Hi, our home-office customers keep asking for somewhere to put the printer that isn't the desk. I'd like a low rolling stand with two tiers, the printer on top and paper and cartridges below. It lives under the desk and gets pulled out when needed. Printers weigh up to 35 kg and stand on an area of up to 370 x 280 mm. The top mustn't sag more than 4 mm, even after years. The lower tier carries 8 kg, has to take an A4 ream lying flat (297 x 210 mm) and needs 220 mm of free height above it.

Keep the stand under 400 mm high. It has to fit a gap 550 mm wide and 450 mm deep, whichever way the wheels point. People should be able to park it by foot, and on a level floor it should then hold against a 20 N push. If the wheels are blocked and someone shoves the loaded top with 50 N from any side, the joints mustn't open. Some buyers will want it to stand still for good, without wheels, on a floor that's out by 5 mm. It's only for dry rooms.

We'd sell it online, about 30,000 a year, at the cheap end. Everything in the box should weigh 5 kg at most, the carton can't be thicker than 100 mm, and the customer puts it together with tools that we pack. Remember that we're a wood and metal furniture factory: no presses or moulding machines, no money for dies, and our edging machine only follows straight edges.

The designer's answer:

**What the loads come to**

The printer, 8 kg of paper and a stand of about 4.6 kg make 47.6 kg, or 467 N. By the usual rule that any three of four wheels should be able to share it all, each needs a rating of at least 15.9 kg.

The shove decides the structure. A swivelling wheel also trails beside its pivot, here by 16.5 mm, and under full load that adds to the shove:

- Shove: 50 N x 0.357 m = 17.9 N m
- Trail: 467 N x 0.0165 m = 7.7 N m
- Together: 25.6 N m

**A stand that ships flat and doesn't fold**

I choose two welded side frames of square tube, joined by the two boards. The top lies on both frames. The shelf is clamped between them. A flat steel diagonal braces the back.

| Choice | Alternative | Why it loses |
|---|---|---|
| Two flat side frames | One welded four-legged frame | It measures 395 x 300 x 290 mm, so the carton is at least 290 mm thick |
| Tube sides | Sides of 15 mm board, 288 x 300 mm | 1.9 kg against 1.1 kg of tube; the product reaches about 5.4 kg |
| Shelf between the frames | Shelf lying on the lower rails | At 310 mm deep it needs notches round the legs, which our edging machine can't follow |
| A diagonal against sideways sway | Bolted joints alone | Their edges lift at about 18 N m, and the shove brings 25.6 N m |
| 15 mm boards | 12 mm | Sags 2.2 mm at first; if creep triples that, it passes 4 mm |
| 15 mm boards | 18 mm | Adds 0.54 kg, which takes the product to about 5.2 kg |

The top is 410 x 310 mm and the shelf 365 x 310 mm, so a ream fits either way round. The height adds up as 52 (castor) + 2 (nut flange) + 288 (leg) + 15 (top) = 357 mm.

**Tube and frames**

The tube is 15 x 15 x 1.2 mm. Its 12 mm flat seats an 11 mm bolt head, and its 15 mm height matches the shelf's end. Legs run the full height, with rails butted between them, so leg tops and upper rails carry the top by direct bearing.

Suppose a leg's whole share of the sideways moment, 6.4 N m, falls on the section with the bolt hole. Its section modulus is about 163 mm³, which gives about 40 MPa against a yield of 235 MPa.

Front to back, the welded rectangles resist sway. Sideways, the diagonal does.

**Eight joints and a diagonal against sideways sway**

All bolts are M6 and only drawn snug, because they clamp board and thin tube. Taking preload as torque / (0.2 x diameter):

- Top, 1 N m: 830 N. Half the rail's flat is 6 mm, so a joint opens at 5.0 N m.
- Shelf, 1.5 N m: 1,250 N. The board's bevelled end gives 7 mm, so a joint opens at 8.75 N m.

Four of each make 55 N m, against 25.6 N m needed. At a third of the 55, about 18 N m, their edges already lift. Alone, they would gape from a sideways shove of about 29 N, (18 - 7.7) / 0.357.

So a flat steel bar, 15 x 3 mm, runs across the back, from high on the left leg to low on the right one. It drops 200 mm over 380 mm and is 430 mm long between its bolts, which gives it a lever of 0.177 m (0.20 x 0.38 / 0.43). It carries 25.6 / 0.177 = 145 N, as a tie or as a strut. Its bolts, drawn to 1.5 N m, hold some 250 N each by friction, and the bar buckles only at about 380 N. The welded frames keep the front from twisting round the braced back.

At the top, the bolts rise through the rail into sleeve nuts. Their 17 mm heads are sunk 0.2 mm below the board's upper face, where a wide printer can stand on them. Each sleeve ends 0.8 mm above the rail, so the bolt pulls board onto rail and not nut onto rail. Screw-in inserts would pull out at an estimated 1,050 N, not far above the 830 N preload, and about 17 N on the key is enough for that. Two more sleeve nuts hold the diagonal's bolts.

The shelf's bolts enter its ends only 12.5 mm from the long edges, where a screw cutting its own thread could split the board. They draw on steel cross dowels 28 mm in. Each dowel bears on 10 x 12 mm less the bolt hole, 87 mm², or 14 MPa.

**Wheels or feet in one thread**

A bought M8 weld-in nut closes each leg's foot. Its flange bears on the tube's end, so the load doesn't hang on the weld. Castors and levelling feet share its thread.

The castors have 37 mm wheels and are rated at 30 kg. On a hard, uneven floor two diagonal ones can carry nearly the whole load, about 23.8 kg each, and a printer standing 25 mm nearer one of the two adds 1.8 kg there (35 x 25 / 475, the mm between them). That makes 25.6 kg, too much for a 20 kg castor. Two have a side brake with a rocker pedal, and both go on the left. Everything that swings stays below the legs, so all four turn freely.

A foot's 25 mm stud, fully in, ends 7 mm below the shelf bolt. With the nut's 8 mm of thread engaged, it gives about 16 mm of levelling.

**Who makes what**

| Piece | Material | Process | What it asks of the shape |
|---|---|---|---|
| Legs | S235 tube | Sawn, cross-drilled | Square ends; the shelf bolt's hole goes through both walls, so a frame fits either side; each back leg has two more holes, of which the diagonal uses one |
| Upper rails | Same tube | Sawn, drilled | Symmetric holes, well clear of the welds |
| Lower rails | Same tube | Sawn, drilled | A 3 mm vent, as the legs close both ends |
| Diagonal | S235 flat bar, 15 x 3 mm | Sawn, drilled, ends ground round, powder coated | Flat, with one hole at each end |
| Side frames | – | MIG welded in a jig, dressed, powder coated about 80 µm | No bead where a board or castor seats; threads plugged |
| Boards | Melamine-faced MDF | Routed, edged; shelf bolt holes bored last, through band and board | Straight edges; the holes in each board's faces are all bored from one side |
| Edge bands | PVC, 1 mm | Bought as coil, glued and trimmed | Long bands cover the short ones' ends |

Saws, drills and welding jigs make the frames; how many jigs and hours 60,000 frames a year take has still to be worked out. The left and right frames are the same. Nuts, dowels, bolts, washers, castors, feet and tools are bought, so no die or mould is needed.

**From jig to living room**

We weld nuts, legs and rails, then coat the frames and the diagonals. Boards are routed with the holes in their faces and then edged; the shelf's bolt holes are bored last.

The buyer drops the dowels into the shelf, bolts a frame to each end, drops the sleeve nuts into the top, lays it on and bolts it. The diagonal is bolted across the back, and castors or feet are screwed in last. A 4 mm hexagon key turns every bolt, and a second one holds the sleeve nuts. A 2.5 mm thick spanner fits the castor's 3.5 mm collar.

**Check against the brief**

| Target | Verdict |
|---|---|
| Under 400 mm high | Met: 357 mm |
| Gap 550 x 450 mm | Met: about 461 x 377 mm with wheels and pedals swung outward |
| Printer area 370 x 280 mm | Met: 410 x 310 mm |
| 35 kg, at most 4 mm sag after years | To be tested, because of creep; at first 1.1 mm with the weight spread (simple beam, 380 mm span, E = 2,500 MPa), or 1.8 mm if it all stood at mid-span. Tripled by creep, that's 3.4 or 5.4 mm, so for heavy printers with close-set feet the top needs a stiffening rail under its middle, which isn't in the model yet |
| Shelf: ream, 8 kg | Met: 365 x 310 mm; even all 78 N at one bolt stays below some 250 N of friction |
| 220 mm free above the shelf | Met: 247.5 mm |
| 50 N shove, any side | Met by calculation, and to be tested: sideways the diagonal carries 145 N, against some 250 N of friction at each end; front to back the frames are welded, and 6.4 N m a leg gives about 44 MPa at the back legs' 8.4 mm holes, against a yield of 235 MPa |
| Parked, holds 20 N | Missed: the swivels stay free, so a push can shift the stand by up to 33 mm before the braked wheels hold it. Their grip is to be tested; estimate 25 N a braked wheel with the printer on, but an empty stand slides sooner (does the buyer need it to hold?) |
| Stands without wheels, floor out by 5 mm | Met: about 16 mm |
| 5 kg | Not shown yet: about 4.6 kg (boards 2.7, tube 1.1, diagonal 0.2, bought parts 0.6), but the castors' weight is a guess, and leaflet and packing aren't counted; a full box has to be weighed |
| Carton 100 mm | Met: boards 30 mm + diagonal, slantwise on them, 3 mm + castors on their sides 38 mm = 71 mm, plus card; frames lie round the castors |
| Packed tools suffice | Met for bolts and castors; no packed tool fits the dowels' 1.5 mm slots, so lining them up by finger is to be tested; if it fails, a flat driver must be packed |
| Dry rooms only | Met: standard MDF and coated, zinc-plated or blackened steel suit them |
| Cheap | Not costed: prices of the bought parts and our own hours must be added up before release |

Weak spots, with what is still to do:

- The bolts need retightening now and then. If the diagonal's bolts work loose, it slips in its holes and leaves the sway to the joints, whose edges lift from a shove of about 29 N. Those two bolts must get a thread-locking patch before release; as drawn they have none. The patch's drag must then be added to their 1.5 N m, or they clamp too little.
- Overtightening does harm. A sleeve nut can't tear out of the top, but 50 N on the key's 74 mm arm draws it down with about 3,100 N, which can dent the board under its head. The instructions must have the buyer turn the bolts by the key's 29 mm arm, where 50 N gives only about 1.5 N m.
- The height, trail and weight of the 30 kg castors are still to be checked with the supplier, against the 52 mm, 16.5 mm and roughly 80 g reckoned with here.
- The brakes lock wheels, not swivels, so a parked stand can still shuffle by up to twice the trail, 33 mm. The braked castors must lock their swivels too. One that does so by foot, at this height and rating and within what the leaflet, packing and stiffening rail leave of the 5 kg, has still to be found; the model below doesn't have it, and it holds up the release.
- With the wheels turned inward, the support is only 252 mm deep, so a tall printer makes the stand easier to tip. Under a 720 mm desk the printer's middle is at most 0.54 m up, so the stand tips only past about 13 degrees (0.126 / 0.54), or 11.6 with a 280 mm deep printer 15 mm off centre, above the 10 usual in tests of such equipment. The depth can stay, but a tilt test with the tallest printer must come before release.

design.py (build123d, millimetres) builds the pieces and their assembly, and ends with product, the parts list, where each made piece names the folder of its shop programs. Its other words: bodies: what moves as one, the first standing still; joins: how the copies of a body hold; joints: a tree, each at 0 in the pose drawn; stops: copies that meet at the end of a range; followers: pushed along until they touch; rolls: how it runs on the floor; order: each copy with the way it comes from, and how far; show: about six seconds of the product at work; along: threaded on before the wire is fixed; beside: lies by the product; carries: the load of its use; yearly: how many are made in a year; spec: the ratings, loads, sizes and flows of such a product.

FILE: design.py
"""Two-tier rolling printer stand: two faced boards bolted to two welded side frames, on four castors."""
from math import cos, degrees, radians, sin, tan

from build123d import *


# Side frames
TUBE, TUBE_R = 15, 1.5
WALL = 1.2
LEG_L, RAIL_L = 288, 270
SHELF_UP = 33  # foot of the leg to the middle of shelf and lower rail
TOP_BOLT_PITCH = 200
CLEAR_D = 7  # M6 clearance, coarse series
DIAGONAL_W, DIAGONAL_T = 15, 3
DIAGONAL_UP = (56, 256)  # foot of a back leg to its two holes for the diagonal
VENT_D = 3  # lets the lower rail breathe while it is welded
NUT_FLANGE, NUT_PILOT_D, NUT_H = 2, 11.5, 8  # the flange bears on the leg's end, the pilot clears the tube's seam
STEM_D, STEM_PITCH = 8, 1.25  # ISO M8, shared by castors and feet

# Boards, measured over their edge bands
BOARD_T, BOARD_D = 15, 310
TOP_W, SHELF_W = 410, 365
BAND_T, BAND_BEVEL = 1, 0.5
BAND_COIL_W, BAND_OVER = 19, 10  # its width, and its overhang at each end, before it is trimmed
CORE_D = BOARD_D - 2 * BAND_T
SLEEVE_HOLE_D = 8.4
SEAT_D, SEAT_DEPTH = 17.5, 2.2  # sinks a sleeve nut's head just under the top's upper face
DOWEL_IN = 28  # end of the shelf to its cross dowels
DOWEL_HOLE_D = 10.2
BOLT_HOLE_D, BOLT_HOLE_DEPTH = 6.5, 42

# Fasteners, ISO M6. They clamp board and thin tube, so they are only drawn snug: 1 N m at the top, 1.5 N m at the shelf and the diagonal
BOLT_D, BOLT_PITCH = 6, 1
TOP_BOLT_L, SHELF_BOLT_L, DIAGONAL_BOLT_L = 25, 50, 15
HEAD_D, HEAD_H, KEY = 11, 2, 4
WASHER_BORE, WASHER_T = 6.4, 1.6  # ISO 7092, under the shelf bolts
SLEEVE_D, SLEEVE_L, SLEEVE_DRIVE = 8, 12, 3  # ends short of the rail, so that the bolt draws the board onto it
SLEEVE_HEAD_D, SLEEVE_HEAD_H = 17, 2
DOWEL_D, DOWEL_L, DOWEL_SLOT = 10, 12, 1.5  # flush with the shelf's underside, its thread at the board's middle

# Castor: z = 0 is its seat, and the wheel trails toward +x
CASTOR_H, TRAIL = 52, 16.5
STEM_L = 15
COLLAR_AF, COLLAR_H = 12, 3.5  # takes the flat spanner
CAP_D, CAP_H, DISH_D, DISH_DEPTH = 31, 4.5, 20, 0.8
KINGPIN_D, RETAINER_D = 10, 18
FORK_T, FORK_W, FORK_TAIL, FORK_TIP_R, FORK_SPLAY = 1.5, 22, 16, 6, 11
TAIL_SCOOP, TAIL_SCOOP_R = 1.2, 40
RACE_D, RACE_H, SKIRT_H = 29, 2, 5
WHEEL_D, WHEEL_W, SIDE_WALL, HUB_D, GUARD_D = 37, 17, 3.5, 23, 19.5
AXLE_D, RIVET_D, RIVET_H = 5, 8.5, 1.5
PEDAL_L, PEDAL_W, PEDAL_T, PEDAL_R = 48, 9, 1.2, 7.5
PEDAL_TILT = 23  # each way from level
PEDAL_BOSS_R, PEDAL_BOSS_H = 5.8, 0.6
GRIP_W, GRIP_H, GRIP_PITCH = 0.7, 0.3, 1.6  # ribs on the treads
PLATE_T, PLATE_R, PLATE_GAP = 1, 5.5, 1.2  # brake plate between pedal and fork
HEEL_AT, TANG_W = 5, 2  # it rocks on its heel, whose tang lies in a notch of the fork
BLADE_AT, BLADE_W, BLADE_GAP = 13, 5, 0.3  # its blade faces the tyre's side wall
DOME_D, DOME_H, DOME_AT = 1.4, 1.3, 4.2
GROOVE_DEPTH, RAMP = 0.95, 6  # the ramp's angle is shallow enough to lock itself
PLAY, CAM_PLAY = 0.1, 0.02
SWIVEL = 248  # the way that the wheels trail

# Levelling foot
FOOT_D, FOOT_RIM, FOOT_RIBS, RIB_D = 38, 10, 60, 1.4
BOSS_D, BOSS_TOP_D, BOSS_H, BOSS_BLEND, RECESS_D = 21, 17.5, 6, 2, 12
STUD_L = 25
STUD_SUNK = 10
FOOT_ROW_AT, FOOT_ROW_ANGLE, FOOT_PITCH = (-77, -301), 32, 47.5

# The buyer's tools, packed with the stand
SPANNER_L, SPANNER_W, SPANNER_T, SPANNER_HEAD, SPANNER_JAW = 90, 12, 2.5, 26, COLLAR_AF + 0.2
KEY_LONG, KEY_SHORT = 74, 29  # ISO 2936
SPANNER_AT, KEYS_AT = (-90, 70), ((-90, 100), (0, 100))

# Places
LEG_X, LEG_Y = (SHELF_W + TUBE) / 2, (RAIL_L + TUBE) / 2
SHELF_Z = CASTOR_H + NUT_FLANGE + SHELF_UP
TOP_Z = CASTOR_H + NUT_FLANGE + LEG_L
DIAGONAL_RUN = Vector(2 * LEG_X, 0, DIAGONAL_UP[0] - DIAGONAL_UP[1])  # hole to hole, from high on the left to low on the right
RACE_Z = -COLLAR_H - CAP_H - 3 * PLAY
CROWN_Z = RACE_Z - RACE_H
AXLE_Z = WHEEL_D / 2 - CASTOR_H
CAM_LIFT = 2 * DOME_AT * sin(radians(PEDAL_TILT)) * tan(radians(RAMP))
PLATE_AT = FORK_W / 2 + PLATE_GAP
PEDAL_AT = PLATE_AT + PLATE_T + 2 * PLAY
FOOT_H = FOOT_RIM + BOSS_H

UP = (Align.CENTER, Align.CENTER, Align.MIN)
DOWN = (Align.CENTER, Align.CENTER, Align.MAX)


def tube(length, plane):
    """Square tube along the plane's normal, about its middle."""
    with BuildPart() as part:
        with BuildSketch(plane):
            RectangleRounded(TUBE, TUBE, TUBE_R)
            RectangleRounded(TUBE - 2 * WALL, TUBE - 2 * WALL, TUBE_R - WALL, mode=Mode.SUBTRACT)
        extrude(amount=length / 2, both=True)
    return part.part


def make_leg():
    with BuildPart() as leg:
        with Locations((0, 0, LEG_L / 2)):
            add(tube(LEG_L, Plane.XY))
        with Locations(Plane.YZ.shift_origin((0, 0, SHELF_UP))):
            Hole(CLEAR_D / 2)
    return leg.part


def make_back_leg():
    with BuildPart() as leg:
        add(make_leg())
        with Locations(*[Plane.ZX.shift_origin((0, 0, up)) for up in DIAGONAL_UP]):
            Hole(CLEAR_D / 2)
            Hole(SLEEVE_HOLE_D / 2, TUBE)  # wider in the front wall, where the sleeve nut enters
    return leg.part


def make_lower_rail():
    with BuildPart() as rail:
        add(tube(RAIL_L, Plane.XZ))
        Cylinder(VENT_D / 2, TUBE, align=DOWN, mode=Mode.SUBTRACT)
    return rail.part


def make_upper_rail():
    with BuildPart() as rail:
        add(tube(RAIL_L, Plane.XZ))
        with GridLocations(0, TOP_BOLT_PITCH, 1, 2):
            Hole(CLEAR_D / 2)
    return rail.part


def make_diagonal():
    """Flat bar along x, whose face on z = 0 lies against the back legs."""
    with BuildPart() as diagonal_bar:
        with BuildSketch():
            SlotOverall(DIAGONAL_RUN.length + DIAGONAL_W, DIAGONAL_W)
            with GridLocations(DIAGONAL_RUN.length, 0, 2, 1):
                Circle(CLEAR_D / 2, mode=Mode.SUBTRACT)
        extrude(amount=DIAGONAL_T)
    return diagonal_bar.part


def make_leg_nut():
    with BuildPart() as nut:
        with BuildSketch():
            RectangleRounded(TUBE, TUBE, TUBE_R)
        extrude(amount=NUT_FLANGE)
        Cylinder(NUT_PILOT_D / 2, NUT_H, align=UP)
        chamfer(nut.edges().sort_by(Axis.Z)[-1], 0.8)
        with Locations(Plane.YX):
            CounterSinkHole(STEM_D / 2, STEM_D / 2 + 0.4, counter_sink_angle=90)
    return nut.part


def make_top_board():
    with BuildPart() as board:
        Box(TOP_W - 2 * BAND_T, CORE_D, BOARD_T, align=UP)
        with Locations((0, 0, BOARD_T)), GridLocations(2 * LEG_X, TOP_BOLT_PITCH, 2, 2):
            CounterBoreHole(SLEEVE_HOLE_D / 2, SEAT_D / 2, SEAT_DEPTH)
    return board.part


def make_shelf_board():
    with BuildPart() as board:
        Box(SHELF_W - 2 * BAND_T, CORE_D, BOARD_T)
        with Locations((0, 0, -BOARD_T / 2)), GridLocations(SHELF_W - 2 * DOWEL_IN, 2 * LEG_Y, 2, 2):
            Cylinder(DOWEL_HOLE_D / 2, DOWEL_L, align=UP, mode=Mode.SUBTRACT)
        with GridLocations(SHELF_W - 2 * BAND_T - BOLT_HOLE_DEPTH, 2 * LEG_Y, 2, 2):
            Cylinder(BOLT_HOLE_D / 2, BOLT_HOLE_DEPTH, rotation=(0, 90, 0), mode=Mode.SUBTRACT)
    return board.part


def band(length):
    """Edge band along x, as it is once trimmed on the board; its bevelled face looks toward +y."""
    with BuildPart() as strip:
        Box(length, BAND_T, BOARD_T)
        chamfer(strip.edges().filter_by(Axis.X).group_by(Axis.Y)[-1], BAND_BEVEL)
    return strip.part


def make_top_long_band():
    return band(TOP_W)


def make_top_end_band():
    return band(CORE_D)


def make_shelf_long_band():
    return band(SHELF_W)


def make_shelf_end_band():
    with BuildPart() as strip:
        add(band(CORE_D))
        with Locations(Plane.XZ), GridLocations(2 * LEG_Y, 0, 2, 1):  # bored with the board
            Hole(BOLT_HOLE_D / 2)
    return strip.part


def make_bolt(length):
    with BuildPart() as bolt:
        Cylinder(HEAD_D / 2, HEAD_H, align=UP)
        fillet(bolt.edges().sort_by(Axis.Z)[-1], 0.8)
        Cylinder(BOLT_D / 2, length, align=DOWN)
        chamfer(bolt.edges().sort_by(Axis.Z)[0], 0.6)
        with BuildSketch(Plane.XY.offset(HEAD_H)):
            RegularPolygon(KEY / 2, 6, major_radius=False)
        extrude(amount=-2.5, mode=Mode.SUBTRACT)
    return bolt.part


def make_washer():
    with BuildPart() as washer:
        Cylinder(HEAD_D / 2, WASHER_T, align=UP)
        Hole(WASHER_BORE / 2)
    return washer.part


def make_sleeve_nut():
    # A stock M6 x 12 sleeve nut, whose head seats on z = 0; its hex socket opens into the thread
    with BuildPart() as sleeve_nut:
        Cylinder(SLEEVE_D / 2, SLEEVE_L, align=DOWN)
        chamfer(sleeve_nut.edges().sort_by(Axis.Z)[0], 0.4)
        Cylinder(SLEEVE_HEAD_D / 2, SLEEVE_HEAD_H, align=UP)
        with Locations((0, 0, -SLEEVE_L)):
            Cylinder(BOLT_D / 2, SLEEVE_L + SLEEVE_HEAD_H - SLEEVE_DRIVE, align=UP, mode=Mode.SUBTRACT)
        with BuildSketch(Plane.XY.offset(SLEEVE_HEAD_H)):
            RegularPolygon(KEY / 2, 6, major_radius=False)
        extrude(amount=-SLEEVE_HEAD_H - SLEEVE_L, mode=Mode.SUBTRACT)
    return sleeve_nut.part


def make_cross_dowel():
    with BuildPart() as dowel:
        Cylinder(DOWEL_D / 2, DOWEL_L, align=DOWN)
        chamfer(dowel.edges().filter_by(GeomType.CIRCLE), 0.5)
        with Locations(Plane.YZ.shift_origin((0, 0, -BOARD_T / 2))):
            Hole(BOLT_D / 2)
        Box(DOWEL_D, DOWEL_SLOT, DOWEL_SLOT, align=DOWN, mode=Mode.SUBTRACT)
    return dowel.part


def make_castor_stem():
    # Stem, collar, race cap, kingpin and lower retainer as one piece, without the two rows of balls
    under = CROWN_Z - FORK_T - PLAY
    with BuildPart() as stem:
        with Locations((0, 0, -COLLAR_H)):
            Cylinder(CAP_D / 2, CAP_H, align=DOWN)
        fillet(stem.edges().sort_by(Axis.Z)[-1], CAP_H - 0.7)
        with Locations((0, 0, -COLLAR_H)):
            Cone(DISH_D / 2 - 2, DISH_D / 2, DISH_DEPTH, align=DOWN, mode=Mode.SUBTRACT)
        with BuildSketch():
            RegularPolygon(COLLAR_AF / 2, 6, major_radius=False)
        extrude(amount=-COLLAR_H - DISH_DEPTH)
        Cylinder(STEM_D / 2, STEM_L, align=UP)
        chamfer(stem.edges().sort_by(Axis.Z)[-1], 0.8)
        Cylinder(KINGPIN_D / 2, -under, align=DOWN)
        with Locations((0, 0, under)):
            Cylinder(RETAINER_D / 2, 2.5, align=DOWN)
        fillet(stem.edges().sort_by(Axis.Z)[0], 2)
    return stem.part


def fork_shell(inset):
    """The pressed fork's form: round under the race, drawn in to two parallel legs."""
    half, skirt_z = FORK_W / 2 - inset, AXLE_Z + PEDAL_R
    end = TRAIL + FORK_TIP_R + 1
    with BuildPart() as shell:
        for z, r, splay in ((CROWN_Z, CAP_D / 2 - inset, FORK_SPLAY), (skirt_z, half, 0)):
            x, y = r * sin(radians(splay)), r * cos(radians(splay))
            with BuildSketch(Plane.XY.offset(z)):
                with BuildLine():
                    ThreePointArc((x, y), (-r, 0), (x, -y))
                    Polyline((x, -y), (end, -half), (end, half), (x, y))
                make_face()
        loft()
        extrude(shell.faces().sort_by(Axis.Z)[0], amount=2 * PEDAL_R)
    return shell.part


def make_castor_fork():
    with BuildPart() as fork:
        add(fork_shell(0))
        fillet(fork.edges().group_by(Axis.Z)[-1].sort_by(Axis.X)[:-1], FORK_T)
        add(split(fork_shell(FORK_T), Plane.XY.offset(CROWN_Z - FORK_T), Keep.BOTTOM, mode=Mode.PRIVATE), mode=Mode.SUBTRACT)
        with BuildSketch(Plane.XZ):
            with BuildLine():
                tip = CenterArc((TRAIL, AXLE_Z), FORK_TIP_R, 215, 160)
                Polyline(tip @ 1, (FORK_TAIL, CROWN_Z), (-CAP_D / 2, CROWN_Z), (-CAP_D / 2, CROWN_Z - SKIRT_H), (-CAP_D / 4, CROWN_Z - SKIRT_H - 3), tip @ 0)
            make_face()
        extrude(amount=CAP_D, both=True, mode=Mode.INTERSECT)
        with Locations((FORK_TAIL - TAIL_SCOOP + TAIL_SCOOP_R, 0, CROWN_Z)):
            Cylinder(TAIL_SCOOP_R, FORK_T, align=DOWN, mode=Mode.SUBTRACT)
        with Locations((0, 0, CROWN_Z)):
            Cone(RACE_D / 2, RACE_D / 2 - 1, RACE_H, align=UP)
        Hole(KINGPIN_D / 2 + PLAY)
        with Locations(Plane.XZ.shift_origin((TRAIL, 0, AXLE_Z))):
            Hole(AXLE_D / 2)
    return fork.part


def make_brake_fork():
    with BuildPart() as fork:
        add(make_castor_fork())
        with Locations((TRAIL + FORK_TIP_R, FORK_W / 2, AXLE_Z)):
            Box(2 * (FORK_TIP_R - HEEL_AT + PLAY), 2 * FORK_T, TANG_W + PLAY, mode=Mode.SUBTRACT)
    return fork.part


def make_brake_plate():
    """A lever about the wheel's middle: the pedal's ramps press on its domes and drive its blade into the tyre."""
    with BuildPart() as plate:
        with BuildSketch(Plane.XY.offset(PLATE_AT)):
            Circle(PLATE_R)
            with Locations((-HEEL_AT - PLATE_T, 0)):
                Rectangle(HEEL_AT + BLADE_AT + 1.5 * PLATE_T, BLADE_W, align=(Align.MIN, Align.CENTER))
        extrude(amount=PLATE_T)
        with Locations((BLADE_AT, 0, PLATE_AT)):
            Box(PLATE_T, BLADE_W, PLATE_AT - WHEEL_W / 2 - BLADE_GAP, align=DOWN)
        with Locations((-HEEL_AT - PLATE_T / 2, 0, PLATE_AT)):
            Box(PLATE_T, BLADE_W, PLATE_GAP, align=DOWN)
            Box(PLATE_T, TANG_W, PLATE_GAP + PLATE_T, align=DOWN)
        with Locations((0, 0, PLATE_AT + PLATE_T)), GridLocations(0, 2 * DOME_AT, 1, 2):
            Cylinder(DOME_D / 2, DOME_H, align=UP)
        fillet(plate.edges().group_by(Axis.Z)[-1], 0.5)
        Hole(AXLE_D / 2 + 2 * PLAY)
    return plate.part


def make_axle(head_at):
    """Semi-tubular rivet along z, about the wheel's middle."""
    with BuildPart() as axle:
        with Locations((0, 0, head_at)):
            Cylinder(RIVET_D / 2, RIVET_H, align=UP)
            fillet(axle.edges().sort_by(Axis.Z)[-1], RIVET_H - 0.4)
            Cylinder(AXLE_D / 2, head_at + FORK_W / 2, align=DOWN)
        with Locations((0, 0, -FORK_W / 2)):  # the rolled end
            Cylinder(RIVET_D / 2 - 0.5, RIVET_H, align=DOWN)
            Cylinder(AXLE_D / 2 - 0.7, 6, mode=Mode.SUBTRACT)
        fillet(axle.edges().group_by(Axis.Z)[0], 0.9)
    return axle.part


def make_tyre():
    with BuildPart() as tyre:
        with BuildSketch(Plane.XZ) as section:
            with BuildLine():
                shoulder, half = WHEEL_D / 2 - 1.8, WHEEL_W / 2 - 0.5
                Polyline((shoulder, half), (HUB_D / 2, half), (HUB_D / 2, -half), (shoulder, -half))
                ThreePointArc((shoulder, -half), (WHEEL_D / 2, 0), (shoulder, half))
            make_face()
            fillet(section.vertices().group_by(Axis.X)[-1], 1.8)
            with Locations((HUB_D / 2, 0)):  # raised side walls
                Rectangle(SIDE_WALL, WHEEL_W, align=(Align.MIN, Align.CENTER))
        revolve(axis=Axis.Z)
    return tyre.part


def make_hub():
    with BuildPart() as hub:
        Cylinder(HUB_D / 2, WHEEL_W)
        with Locations(Plane.XY.offset(WHEEL_W / 2), Plane.YX.offset(WHEEL_W / 2)):
            Hole(GUARD_D / 2, 1.5)
        Hole(AXLE_D / 2 + PLAY)
    return hub.part


def make_guard():
    """Dished steel thread guard, one in each side of the hub."""
    inner, outer = WHEEL_W / 2 - 1.5, FORK_W / 2 - FORK_T - PLAY
    with BuildPart() as guard:
        with Locations((0, 0, inner)):
            Cylinder(GUARD_D / 2, 0.6, align=UP)
        with Locations((0, 0, inner + 0.6)):
            Cone(GUARD_D / 2 - 2, AXLE_D, outer - inner - 0.6, align=UP)
        Hole(AXLE_D / 2 + PLAY)
    return guard.part


def make_pedal():
    """Rocker pedal, level: its web lies on z = 0, y is up, and the treads stand out along z."""
    tip = PEDAL_L / 2
    crest = [(-tip, 5.5), (-0.6 * tip, 3.5), (0, PEDAL_R + 0.5), (0.6 * tip, 3.5), (tip, 5.5)]
    track = CenterArc((0, 0), DOME_AT, 1 - PEDAL_TILT, 2 * PEDAL_TILT + 1)  # off centre, as the domes move forward when their plate rocks
    with BuildPart() as pedal:
        with BuildSketch() as treads:
            with BuildLine():
                edge = Spline(crest)
                lower = Spline([(x, y - PEDAL_T) for x, y in crest])
                Line(edge @ 0, lower @ 0)
                Line(edge @ 1, lower @ 1)
            make_face()
        extrude(amount=PEDAL_W)
        with BuildSketch(*[Plane.XY.offset(PEDAL_W / 2 + k * GRIP_PITCH) for k in (-1, 0, 1)]):  # grip ribs
            add(treads.sketch.moved(Pos(0, GRIP_H)))
            with GridLocations(1.5 * tip, 0, 2, 1):
                Rectangle(0.35 * tip, PEDAL_L, mode=Mode.INTERSECT)
        extrude(amount=GRIP_W)
        with BuildSketch(Plane.XZ) as plan:
            Polygon((-tip, 0), (tip, 0), (tip, PEDAL_W), (0.5 * tip, PEDAL_W), (0, 0.5),
                    (-0.5 * tip, PEDAL_W), (-tip, PEDAL_W), align=None)
            fillet(plan.vertices().group_by(Axis.Y)[-1], 3)
            fillet(plan.vertices().group_by(Axis.Y)[1], 6)
        extrude(amount=PEDAL_L, both=True, mode=Mode.INTERSECT)
        with BuildSketch() as web:
            with BuildLine():
                add(edge)
                Polyline(edge @ 1, lower @ 1, (0.8 * tip, 1.5), (0, -PEDAL_R - 1), (-0.8 * tip, 1.5), lower @ 0, edge @ 0)
            make_face()
            fillet(web.vertices().sort_by(Axis.Y)[0], PEDAL_R)
        extrude(amount=PEDAL_T)
        with Locations((0, 0, PEDAL_T)):
            Cone(PEDAL_BOSS_R + PEDAL_BOSS_H, PEDAL_BOSS_R, PEDAL_BOSS_H, align=UP)
        ramps = [Plane(Rot(0, 0, angle) * Pos(0, 0, GROOVE_DEPTH) * Rot(-RAMP, 0, 0)) for angle in (90, 270)]
        with BuildSketch(*ramps):  # cam grooves: their floors press on the domes, their ends stop the pedal
            SlotArc(track, DOME_D + 2 * PLAY)
        extrude(amount=2 * GROOVE_DEPTH, dir=(0, 0, -1), mode=Mode.SUBTRACT)
        Hole(AXLE_D / 2 + PLAY)
    return pedal.part


def make_foot_base():
    with BuildPart() as base:
        with BuildSketch():
            Circle((FOOT_D - RIB_D) / 2)
            with PolarLocations((FOOT_D - RIB_D) / 2, FOOT_RIBS):
                Circle(RIB_D / 2)
        extrude(amount=FOOT_RIM)
        with Locations((0, 0, FOOT_RIM)):
            Cone(BOSS_D / 2, BOSS_TOP_D / 2, BOSS_H, align=UP)
        fillet(base.edges(Select.LAST).sort_by(Axis.Z)[0], BOSS_BLEND)
        fillet(base.edges().sort_by(Axis.Z)[-1], 1)
        with Locations((0, 0, FOOT_H)):
            CounterBoreHole(STEM_D / 2, RECESS_D / 2, 2, STUD_SUNK)
    return base.part


def make_foot_stud():
    # The head that is moulded into the base is left off
    with BuildPart() as stud:
        with Locations((0, 0, FOOT_H - STUD_SUNK)):
            Cylinder(STEM_D / 2, STUD_SUNK + STUD_L, align=UP)
        chamfer(stud.edges().sort_by(Axis.Z)[-1], 0.8)
    return stud.part

def make_spanner():
    with BuildPart() as spanner:
        with BuildSketch() as outline:
            Circle(SPANNER_HEAD / 2)
            with Locations((SPANNER_L / 2, 0)):
                SlotOverall(SPANNER_L, SPANNER_W)
            with Locations((COLLAR_AF * 0.6 - SPANNER_HEAD / 2, 0)):
                RectangleRounded(SPANNER_HEAD, SPANNER_JAW, 3, mode=Mode.SUBTRACT)
            fillet(outline.vertices().group_by(Axis.X)[0], 1)
        extrude(amount=SPANNER_T)
    return spanner.part


def make_hex_key():
    z = KEY / 2
    with BuildPart() as key:
        with BuildLine():
            FilletPolyline((0, 0, z), (KEY_LONG - z, 0, z), (KEY_LONG - z, KEY_SHORT - z, z), radius=1.5 * KEY)
        with BuildSketch(Plane.YZ.shift_origin((0, 0, z))):
            RegularPolygon(KEY / 2, 6, major_radius=False)
        sweep()
    return key.part


SIDES = (-1, 1)
CORNERS = [(i, j) for i in SIDES for j in SIDES]
legs = [Pos(i * LEG_X, j * LEG_Y, CASTOR_H) for i, j in CORNERS]
castors = [leg * Rot(0, 0, SWIVEL) for leg in legs]
axles = [castor * Pos(TRAIL, 0, AXLE_Z) * Rot(90, 180, 0) for castor in castors]
top_seats = [Location((i * LEG_X, j * TOP_BOLT_PITCH / 2, TOP_Z - TUBE), (180, 0, 0)) for i, j in CORNERS]
shelf_seats = [Location((i * (LEG_X + TUBE / 2), j * LEG_Y, SHELF_Z), (0, i * 90, 0)) for i, j in CORNERS]
diagonal = Plane(origin=(0, LEG_Y + TUBE / 2, CASTOR_H + NUT_FLANGE + sum(DIAGONAL_UP) / 2), x_dir=DIAGONAL_RUN, z_dir=(0, 1, 0)).location
diagonal_seats = [diagonal * Pos(i * DIAGONAL_RUN.length / 2, 0, DIAGONAL_T) for i in SIDES]
sleeve_seats = [at * Pos(0, 0, -grip) * Rot(180, 0, 0)
                for seats, grip in ((top_seats, TUBE + BOARD_T - SEAT_DEPTH), (diagonal_seats, DIAGONAL_T + TUBE)) for at in seats]
feet = [Pos(*FOOT_ROW_AT) * Rot(0, 0, FOOT_ROW_ANGLE) * Pos(k * FOOT_PITCH, 0) for k in range(4)]

if __name__ == "__main__":
    leg, back_leg, nut = make_leg(), make_back_leg(), make_leg_nut()
    washer, sleeve, dowel = make_washer(), make_sleeve_nut(), make_cross_dowel()
    stem, tyre, hub, guard = make_castor_stem(), make_tyre(), make_hub(), make_guard()
    foot_base, foot_stud = make_foot_base(), make_foot_stud()
    top, shelf, flip = Pos(0, 0, TOP_Z + BOARD_T / 2), Pos(0, 0, SHELF_Z), Rot(180, 0, 0)

    assembly = Compound(children=[
        *[at * Pos(0, 0, NUT_FLANGE) * leg for at in legs[::2]],  # Leg
        *[at * Pos(0, 0, NUT_FLANGE) * back_leg for at in legs[1::2]],  # Back leg
        *[at * nut for at in legs],  # Leg nut
        *[Pos(i * LEG_X, 0, TOP_Z - TUBE / 2) * make_upper_rail() for i in SIDES],  # Upper rail
        *[Pos(i * LEG_X, 0, SHELF_Z) * make_lower_rail() for i in SIDES],  # Lower rail
        diagonal * make_diagonal(),  # Diagonal-1
        Pos(0, 0, TOP_Z) * make_top_board(),  # Top board-1
        *[top * Rot(0, 0, a) * Pos(0, (BOARD_D - BAND_T) / 2) * make_top_long_band() for a in (180, 0)],  # Top long band
        *[top * Rot(0, 0, a) * Pos(0, (TOP_W - BAND_T) / 2) * make_top_end_band() for a in (90, -90)],  # Top end band
        shelf * make_shelf_board(),  # Shelf board-1
        *[shelf * Rot(0, 0, a) * Pos(0, (BOARD_D - BAND_T) / 2) * make_shelf_long_band() for a in (180, 0)],  # Shelf long band
        *[shelf * Rot(0, 0, a) * Pos(0, (SHELF_W - BAND_T) / 2) * make_shelf_end_band() for a in (90, -90)],  # Shelf end band
        *[at * sleeve for at in sleeve_seats],  # Sleeve nut
        *[shelf * Pos(i * (SHELF_W / 2 - DOWEL_IN), j * LEG_Y, -BOARD_T / 2) * flip * dowel for i, j in CORNERS],  # Cross dowel
        *[at * washer for at in shelf_seats],  # Washer
        *[at * make_bolt(TOP_BOLT_L) for at in top_seats],  # Top bolt
        *[at * Pos(0, 0, WASHER_T) * make_bolt(SHELF_BOLT_L) for at in shelf_seats],  # Shelf bolt
        *[at * make_bolt(DIAGONAL_BOLT_L) for at in diagonal_seats],  # Diagonal bolt
        *[at * stem for at in castors[:2]],  # Brake castor stem
        *[at * make_brake_fork() for at in castors[:2]],  # Brake castor fork
        *[at * make_axle(PEDAL_AT + PEDAL_T + PEDAL_BOSS_H + CAM_PLAY) for at in axles[:2]],  # Brake castor axle
        *[at * tyre for at in axles[:2]],  # Brake castor tyre
        *[at * hub for at in axles[:2]],  # Brake castor hub
        *[at * side * guard for at in axles[:2] for side in (Pos(), flip)],  # Brake castor guard
        *[at * make_brake_plate() for at in axles[:2]],  # Brake castor plate
        *[at * Pos(0, 0, PEDAL_AT) * Rot(0, 0, PEDAL_TILT) * make_pedal() for at in axles[:2]],  # Brake castor pedal
        *[at * stem for at in castors[2:]],  # Castor stem
        *[at * make_castor_fork() for at in castors[2:]],  # Castor fork
        *[at * make_axle(FORK_W / 2) for at in (axles[2], axles[3] * flip)],  # Castor axle
        *[at * tyre for at in axles[2:]],  # Castor tyre
        *[at * hub for at in axles[2:]],  # Castor hub
        *[at * side * guard for at in axles[2:] for side in (Pos(), flip)],  # Castor guard
        *[at * foot_base for at in feet],  # Foot base
        *[at * foot_stud for at in feet],  # Foot stud
        Pos(*SPANNER_AT) * make_spanner(),  # Spanner-1
        *[Pos(*at) * make_hex_key() for at in KEYS_AT],  # Hex key
    ])


def thread(d, pitch, start, end, male=True):
    return {"male": male, "d": d, "pitch": pitch, "from": start, "to": end}


def copies(name, *numbers):
    return [f"{name}-{n}" for n in numbers]


def made(name, material, finish, **more):
    return {name: {"folder": name.lower().replace(" ", "_"), "material": material, "finish": finish, **more}}


def bought(name, unit, material, finish, **more):
    return {name: {"bought": unit, "material": material, "finish": finish, **more}}


def castor_pieces(name, unit):
    return (bought(f"{name} stem", unit, "mild steel S235", "zinc steel", grams=22, threads=[thread(STEM_D, STEM_PITCH, [0, 0, 0], [0, 0, STEM_L])])
            | bought(f"{name} fork", unit, "steel DC01", "zinc steel")
            | bought(f"{name} axle", unit, "cold-heading steel C10C", "zinc steel")
            | bought(f"{name} tyre", unit, "TPU", "black plastic")
            | bought(f"{name} hub", unit, "PP", "#ece8dc plastic")
            | bought(f"{name} guard", unit, "steel DC01", "nickel"))


def bolt_piece(name, length):
    return bought(name, f"flat-head furniture bolt M6 x {length}, 4 mm hex socket", "cold-heading steel C10C", "blackened steel",
                  threads=[thread(BOLT_D, BOLT_PITCH, [0, 0, -length], [0, 0, 0])])


def band_piece(name, length):
    # The edge bander glues it on oversize, cuts its ends, and trims and bevels it flush with the board
    return bought(name, f"PVC edge band {BAND_COIL_W} x {BAND_T}, {length + 2 * BAND_OVER} off the coil, for the {name.lower()}", "PVC", WOOD)


def frame_steps(n):
    pair = (2 * n - 1, 2 * n)
    return [{"put": LEGS[2 * n - 2:2 * n]},
            {"put": copies("Leg nut", *pair), "from": [0, 0, -1], "travel": 20},
            {"put": [f"Upper rail-{n}", f"Lower rail-{n}"], "from": [1, 0, 0], "travel": 30}]


def board_steps(name, fitting, side):
    return [{"put": [f"{name} board-1"]},
            *[{"put": [f"{name} end band-{n}"], "from": [i, 0, 0], "travel": 20} for n, i in enumerate(SIDES, 1)],
            *[{"put": [f"{name} long band-{n}"], "from": [0, j, 0], "travel": 20} for n, j in enumerate(SIDES, 1)],
            {"put": copies(fitting, *FOUR), "from": [0, 0, side], "travel": 20}]


FOUR = (1, 2, 3, 4)
LEGS = ["Leg-1", "Back leg-1", "Leg-2", "Back leg-2"]  # in the order of the corners
WOOD = "acacia"  # a rustic wood print on melamine faces and PVC bands
POWDER = "#1c1c1f paint"  # black powder coat
PLAIN = "swivel castor 37 x 17, M8 x 15 stem, 30 kg"
BRAKED = "swivel castor 37 x 17, M8 x 15 stem, side brake, 30 kg"
FOOT = "levelling foot, fixed ribbed base M8 x 25, base 38, 100 kg"
TOOLS = ["Spanner-1", *copies("Hex key", 1, 2)]
UNITS = {"front left": ("Brake castor", 1), "back left": ("Brake castor", 2), "front right": ("Castor", 1), "back right": ("Castor", 2)}

bodies, joints, stops, followers, castor_steps = {"frame": []}, [], [], [], []
for (corner, (unit, n)), castor, axle in zip(UNITS.items(), castors, axles):
    fork, wheel, pedal, plate = (f"{corner} {part}" for part in ("fork", "wheel", "pedal", "plate"))
    on_axle = {"type": "hinge", "on": fork, "at": axle.position, "axis": axle.z_axis.direction}
    bodies[fork] = [f"{unit} fork-{n}", f"{unit} axle-{n}"]
    bodies[wheel] = [f"{unit} tyre-{n}", f"{unit} hub-{n}", *copies(f"{unit} guard", 2 * n - 1, 2 * n)]
    joints += [{"name": f"{corner} swivel", "type": "hinge", "on": "frame", "moves": fork, "at": castor.position, "axis": [0, 0, 1]},
               {"name": wheel, "moves": wheel, **on_axle}]
    if unit == "Brake castor":
        pair = [f"{unit} plate-{n}", f"{unit} pedal-{n}"]
        bodies[plate], bodies[pedal] = pair[:1], pair[1:]
        joints += [{"name": f"{corner} brake", "moves": pedal, "range": [-2 * PEDAL_TILT, 0], "holds_by": pair, **on_axle},
                   {"name": plate, "type": "hinge", "on": fork, "moves": plate, "at": (axle * Pos(-HEEL_AT, 0, FORK_W / 2)).position,
                    "axis": [0, 0, 1], "range": [0, degrees(CAM_LIFT / HEEL_AT)]}]
        stops += [{"joint": f"{corner} brake", "at": end, "between": pair} for end in (-2 * PEDAL_TILT, 0)]
        followers += [{"joint": plate, "between": pair, "toward": -1}]  # the squeezed tyre pushes it back
    castor_steps += [{"put": [f"{unit} stem-{n}", *bodies[fork], *bodies[wheel], *bodies.get(plate, []), *bodies.get(pedal, [])], "from": [0, 0, -1], "travel": 30}]

product = {
    "name": "Two-tier rolling printer stand",
    "yearly": 30000,
    "pieces": made("Leg", "mild steel S235", POWDER)
    | made("Back leg", "mild steel S235", POWDER)
    | made("Diagonal", "mild steel S235", POWDER)
    | made("Upper rail", "mild steel S235", POWDER)
    | made("Lower rail", "mild steel S235", POWDER)
    | made("Top board", "MDF", WOOD)  # both boards come faced with melamine paper, which is no piece here
    | made("Shelf board", "MDF", WOOD)
    | band_piece("Top long band", TOP_W)
    | band_piece("Top end band", CORE_D)
    | band_piece("Shelf long band", SHELF_W)
    | band_piece("Shelf end band", CORE_D)
    | bought("Leg nut", "weld-in flanged nut M8 for square tube 15 x 15, unplated", "cold-heading steel C10C", POWDER,  # bought tapped; plugged while the frame is coated
             threads=[thread(STEM_D, STEM_PITCH, [0, 0, 0], [0, 0, NUT_H], male=False)])
    | bolt_piece("Top bolt", TOP_BOLT_L)
    | bolt_piece("Shelf bolt", SHELF_BOLT_L)
    | bolt_piece("Diagonal bolt", DIAGONAL_BOLT_L)
    | bought("Washer", "flat washer M6, small series, 6.4 x 11 x 1.6", "mild steel S235", "blackened steel")
    | bought("Sleeve nut", "sleeve nut M6 x 12, flat head 17, sleeve 8, 4 mm hex socket", "cold-heading steel C10C", "blackened steel",
             threads=[thread(BOLT_D, BOLT_PITCH, [0, 0, -SLEEVE_L], [0, 0, SLEEVE_HEAD_H - SLEEVE_DRIVE], male=False)])
    | bought("Cross dowel", "cross dowel barrel nut M6, 10 x 12, off-centre thread, slotted, steel", "mild steel S235", "zinc steel",
             threads=[thread(BOLT_D, BOLT_PITCH, [-DOWEL_D / 2, 0, -BOARD_T / 2], [DOWEL_D / 2, 0, -BOARD_T / 2], male=False)])
    | bought("Spanner", "flat open-ended spanner 12, 2.5 thick", "steel C45", "zinc steel")
    | bought("Hex key", "hexagon key 4, ISO 2936", "alloy steel 42CrMo4", "blackened steel")
    | castor_pieces("Castor", PLAIN)
    | castor_pieces("Brake castor", BRAKED)
    | bought("Brake castor plate", BRAKED, "spring steel", "zinc steel")
    | bought("Brake castor pedal", BRAKED, "steel DC01", "zinc steel")
    | bought("Foot base", FOOT, "PP", "black plastic")
    | bought("Foot stud", FOOT, "mild steel S235", "zinc steel", threads=[thread(STEM_D, STEM_PITCH, [0, 0, FOOT_H], [0, 0, FOOT_H + STUD_L])]),
    "bodies": bodies,
    # No bead lies where a board or castor seats: lower rails are MIG welded above and below, upper rails below and at
    # their sides, nuts round the flange's rim, which is dressed. Hot-melt holds the bands. Beads and dressing are left undrawn
    "joins": [
        *[[f"Leg nut-{n}", name, "weld"] for n, name in enumerate(LEGS, 1)],
        *[[f"{rail} rail-{(n + 1) // 2}", name, "weld"] for rail in ("Upper", "Lower") for n, name in enumerate(LEGS, 1)],
        *[[f"{board} {side} band-{n}", f"{board} board-1", "glue"] for board in ("Top", "Shelf") for side in ("long", "end") for n in (1, 2)]],
    "joints": joints,
    "stops": stops,
    "followers": followers,
    "rolls": {"along": [-cos(radians(SWIVEL)), -sin(radians(SWIVEL)), 0],  # it rolls any way that the castors swing to
              "wheels": [[f"{corner} wheel", f"{unit} tyre-{n}"] for corner, (unit, n) in UNITS.items()]},
    "beside": copies("Foot base", *FOUR) + copies("Foot stud", *FOUR) + TOOLS,  # loose spares and tools, though counted with the frame's body
    "order": [
        {"group": "left frame", "steps": frame_steps(1)},
        {"group": "right frame", "steps": frame_steps(2)},
        {"group": "shelf", "steps": board_steps("Shelf", "Cross dowel", -1)},
        {"group": "top", "steps": board_steps("Top", "Sleeve nut", 1)},
        {"put": ["@shelf"]},
        {"put": ["@left frame"], "from": [-1, 0, 0], "travel": 40},
        {"put": copies("Washer", 1, 2), "from": [-1, 0, 0], "travel": 10},
        {"put": copies("Shelf bolt", 1, 2), "from": [-1, 0, 0], "travel": 60},
        {"put": ["@right frame"], "from": [1, 0, 0], "travel": 40},
        {"put": copies("Washer", 3, 4), "from": [1, 0, 0], "travel": 10},
        {"put": copies("Shelf bolt", 3, 4), "from": [1, 0, 0], "travel": 60},
        {"put": ["@top"], "from": [0, 0, 1], "travel": 40},
        {"put": copies("Top bolt", *FOUR), "from": [0, 0, -1], "travel": 35},
        {"put": ["Diagonal-1"], "from": [0, 1, 0], "travel": 30},
        {"put": copies("Sleeve nut", 5, 6), "from": [0, -1, 0], "travel": 20},
        {"put": copies("Diagonal bolt", 1, 2), "from": [0, 1, 0], "travel": 25},
        *castor_steps,
        *[{"put": [f"Foot base-{n}", f"Foot stud-{n}"], "from": [0, 0, 1], "travel": 50} for n in FOUR],
        {"put": TOOLS, "from": [0, 1, 0], "travel": 120}],
    "show": [
        {"move": {f"{corner} swivel": 360 for corner in UNITS}, "seconds": 2},
        {"move": {"roll": 150}, "seconds": 2},
        {"move": {"front left brake": -2 * PEDAL_TILT, "back left brake": -2 * PEDAL_TILT}, "seconds": 1},
        {"move": {"front left brake": 0, "back left brake": 0}, "seconds": 1}],
    "carries": [{"on": ["Top board-1"], "newtons": 400}, {"on": ["Shelf board-1"], "newtons": 100}],
    "spec": {"mates": [[f"Leg nut-{n}", "M8"] for n in FOUR],
             "loads": [{"on": "Top board-1", "newtons": 50, "way": [1, 0, 0]}]},  # a side push with the wheels blocked
}
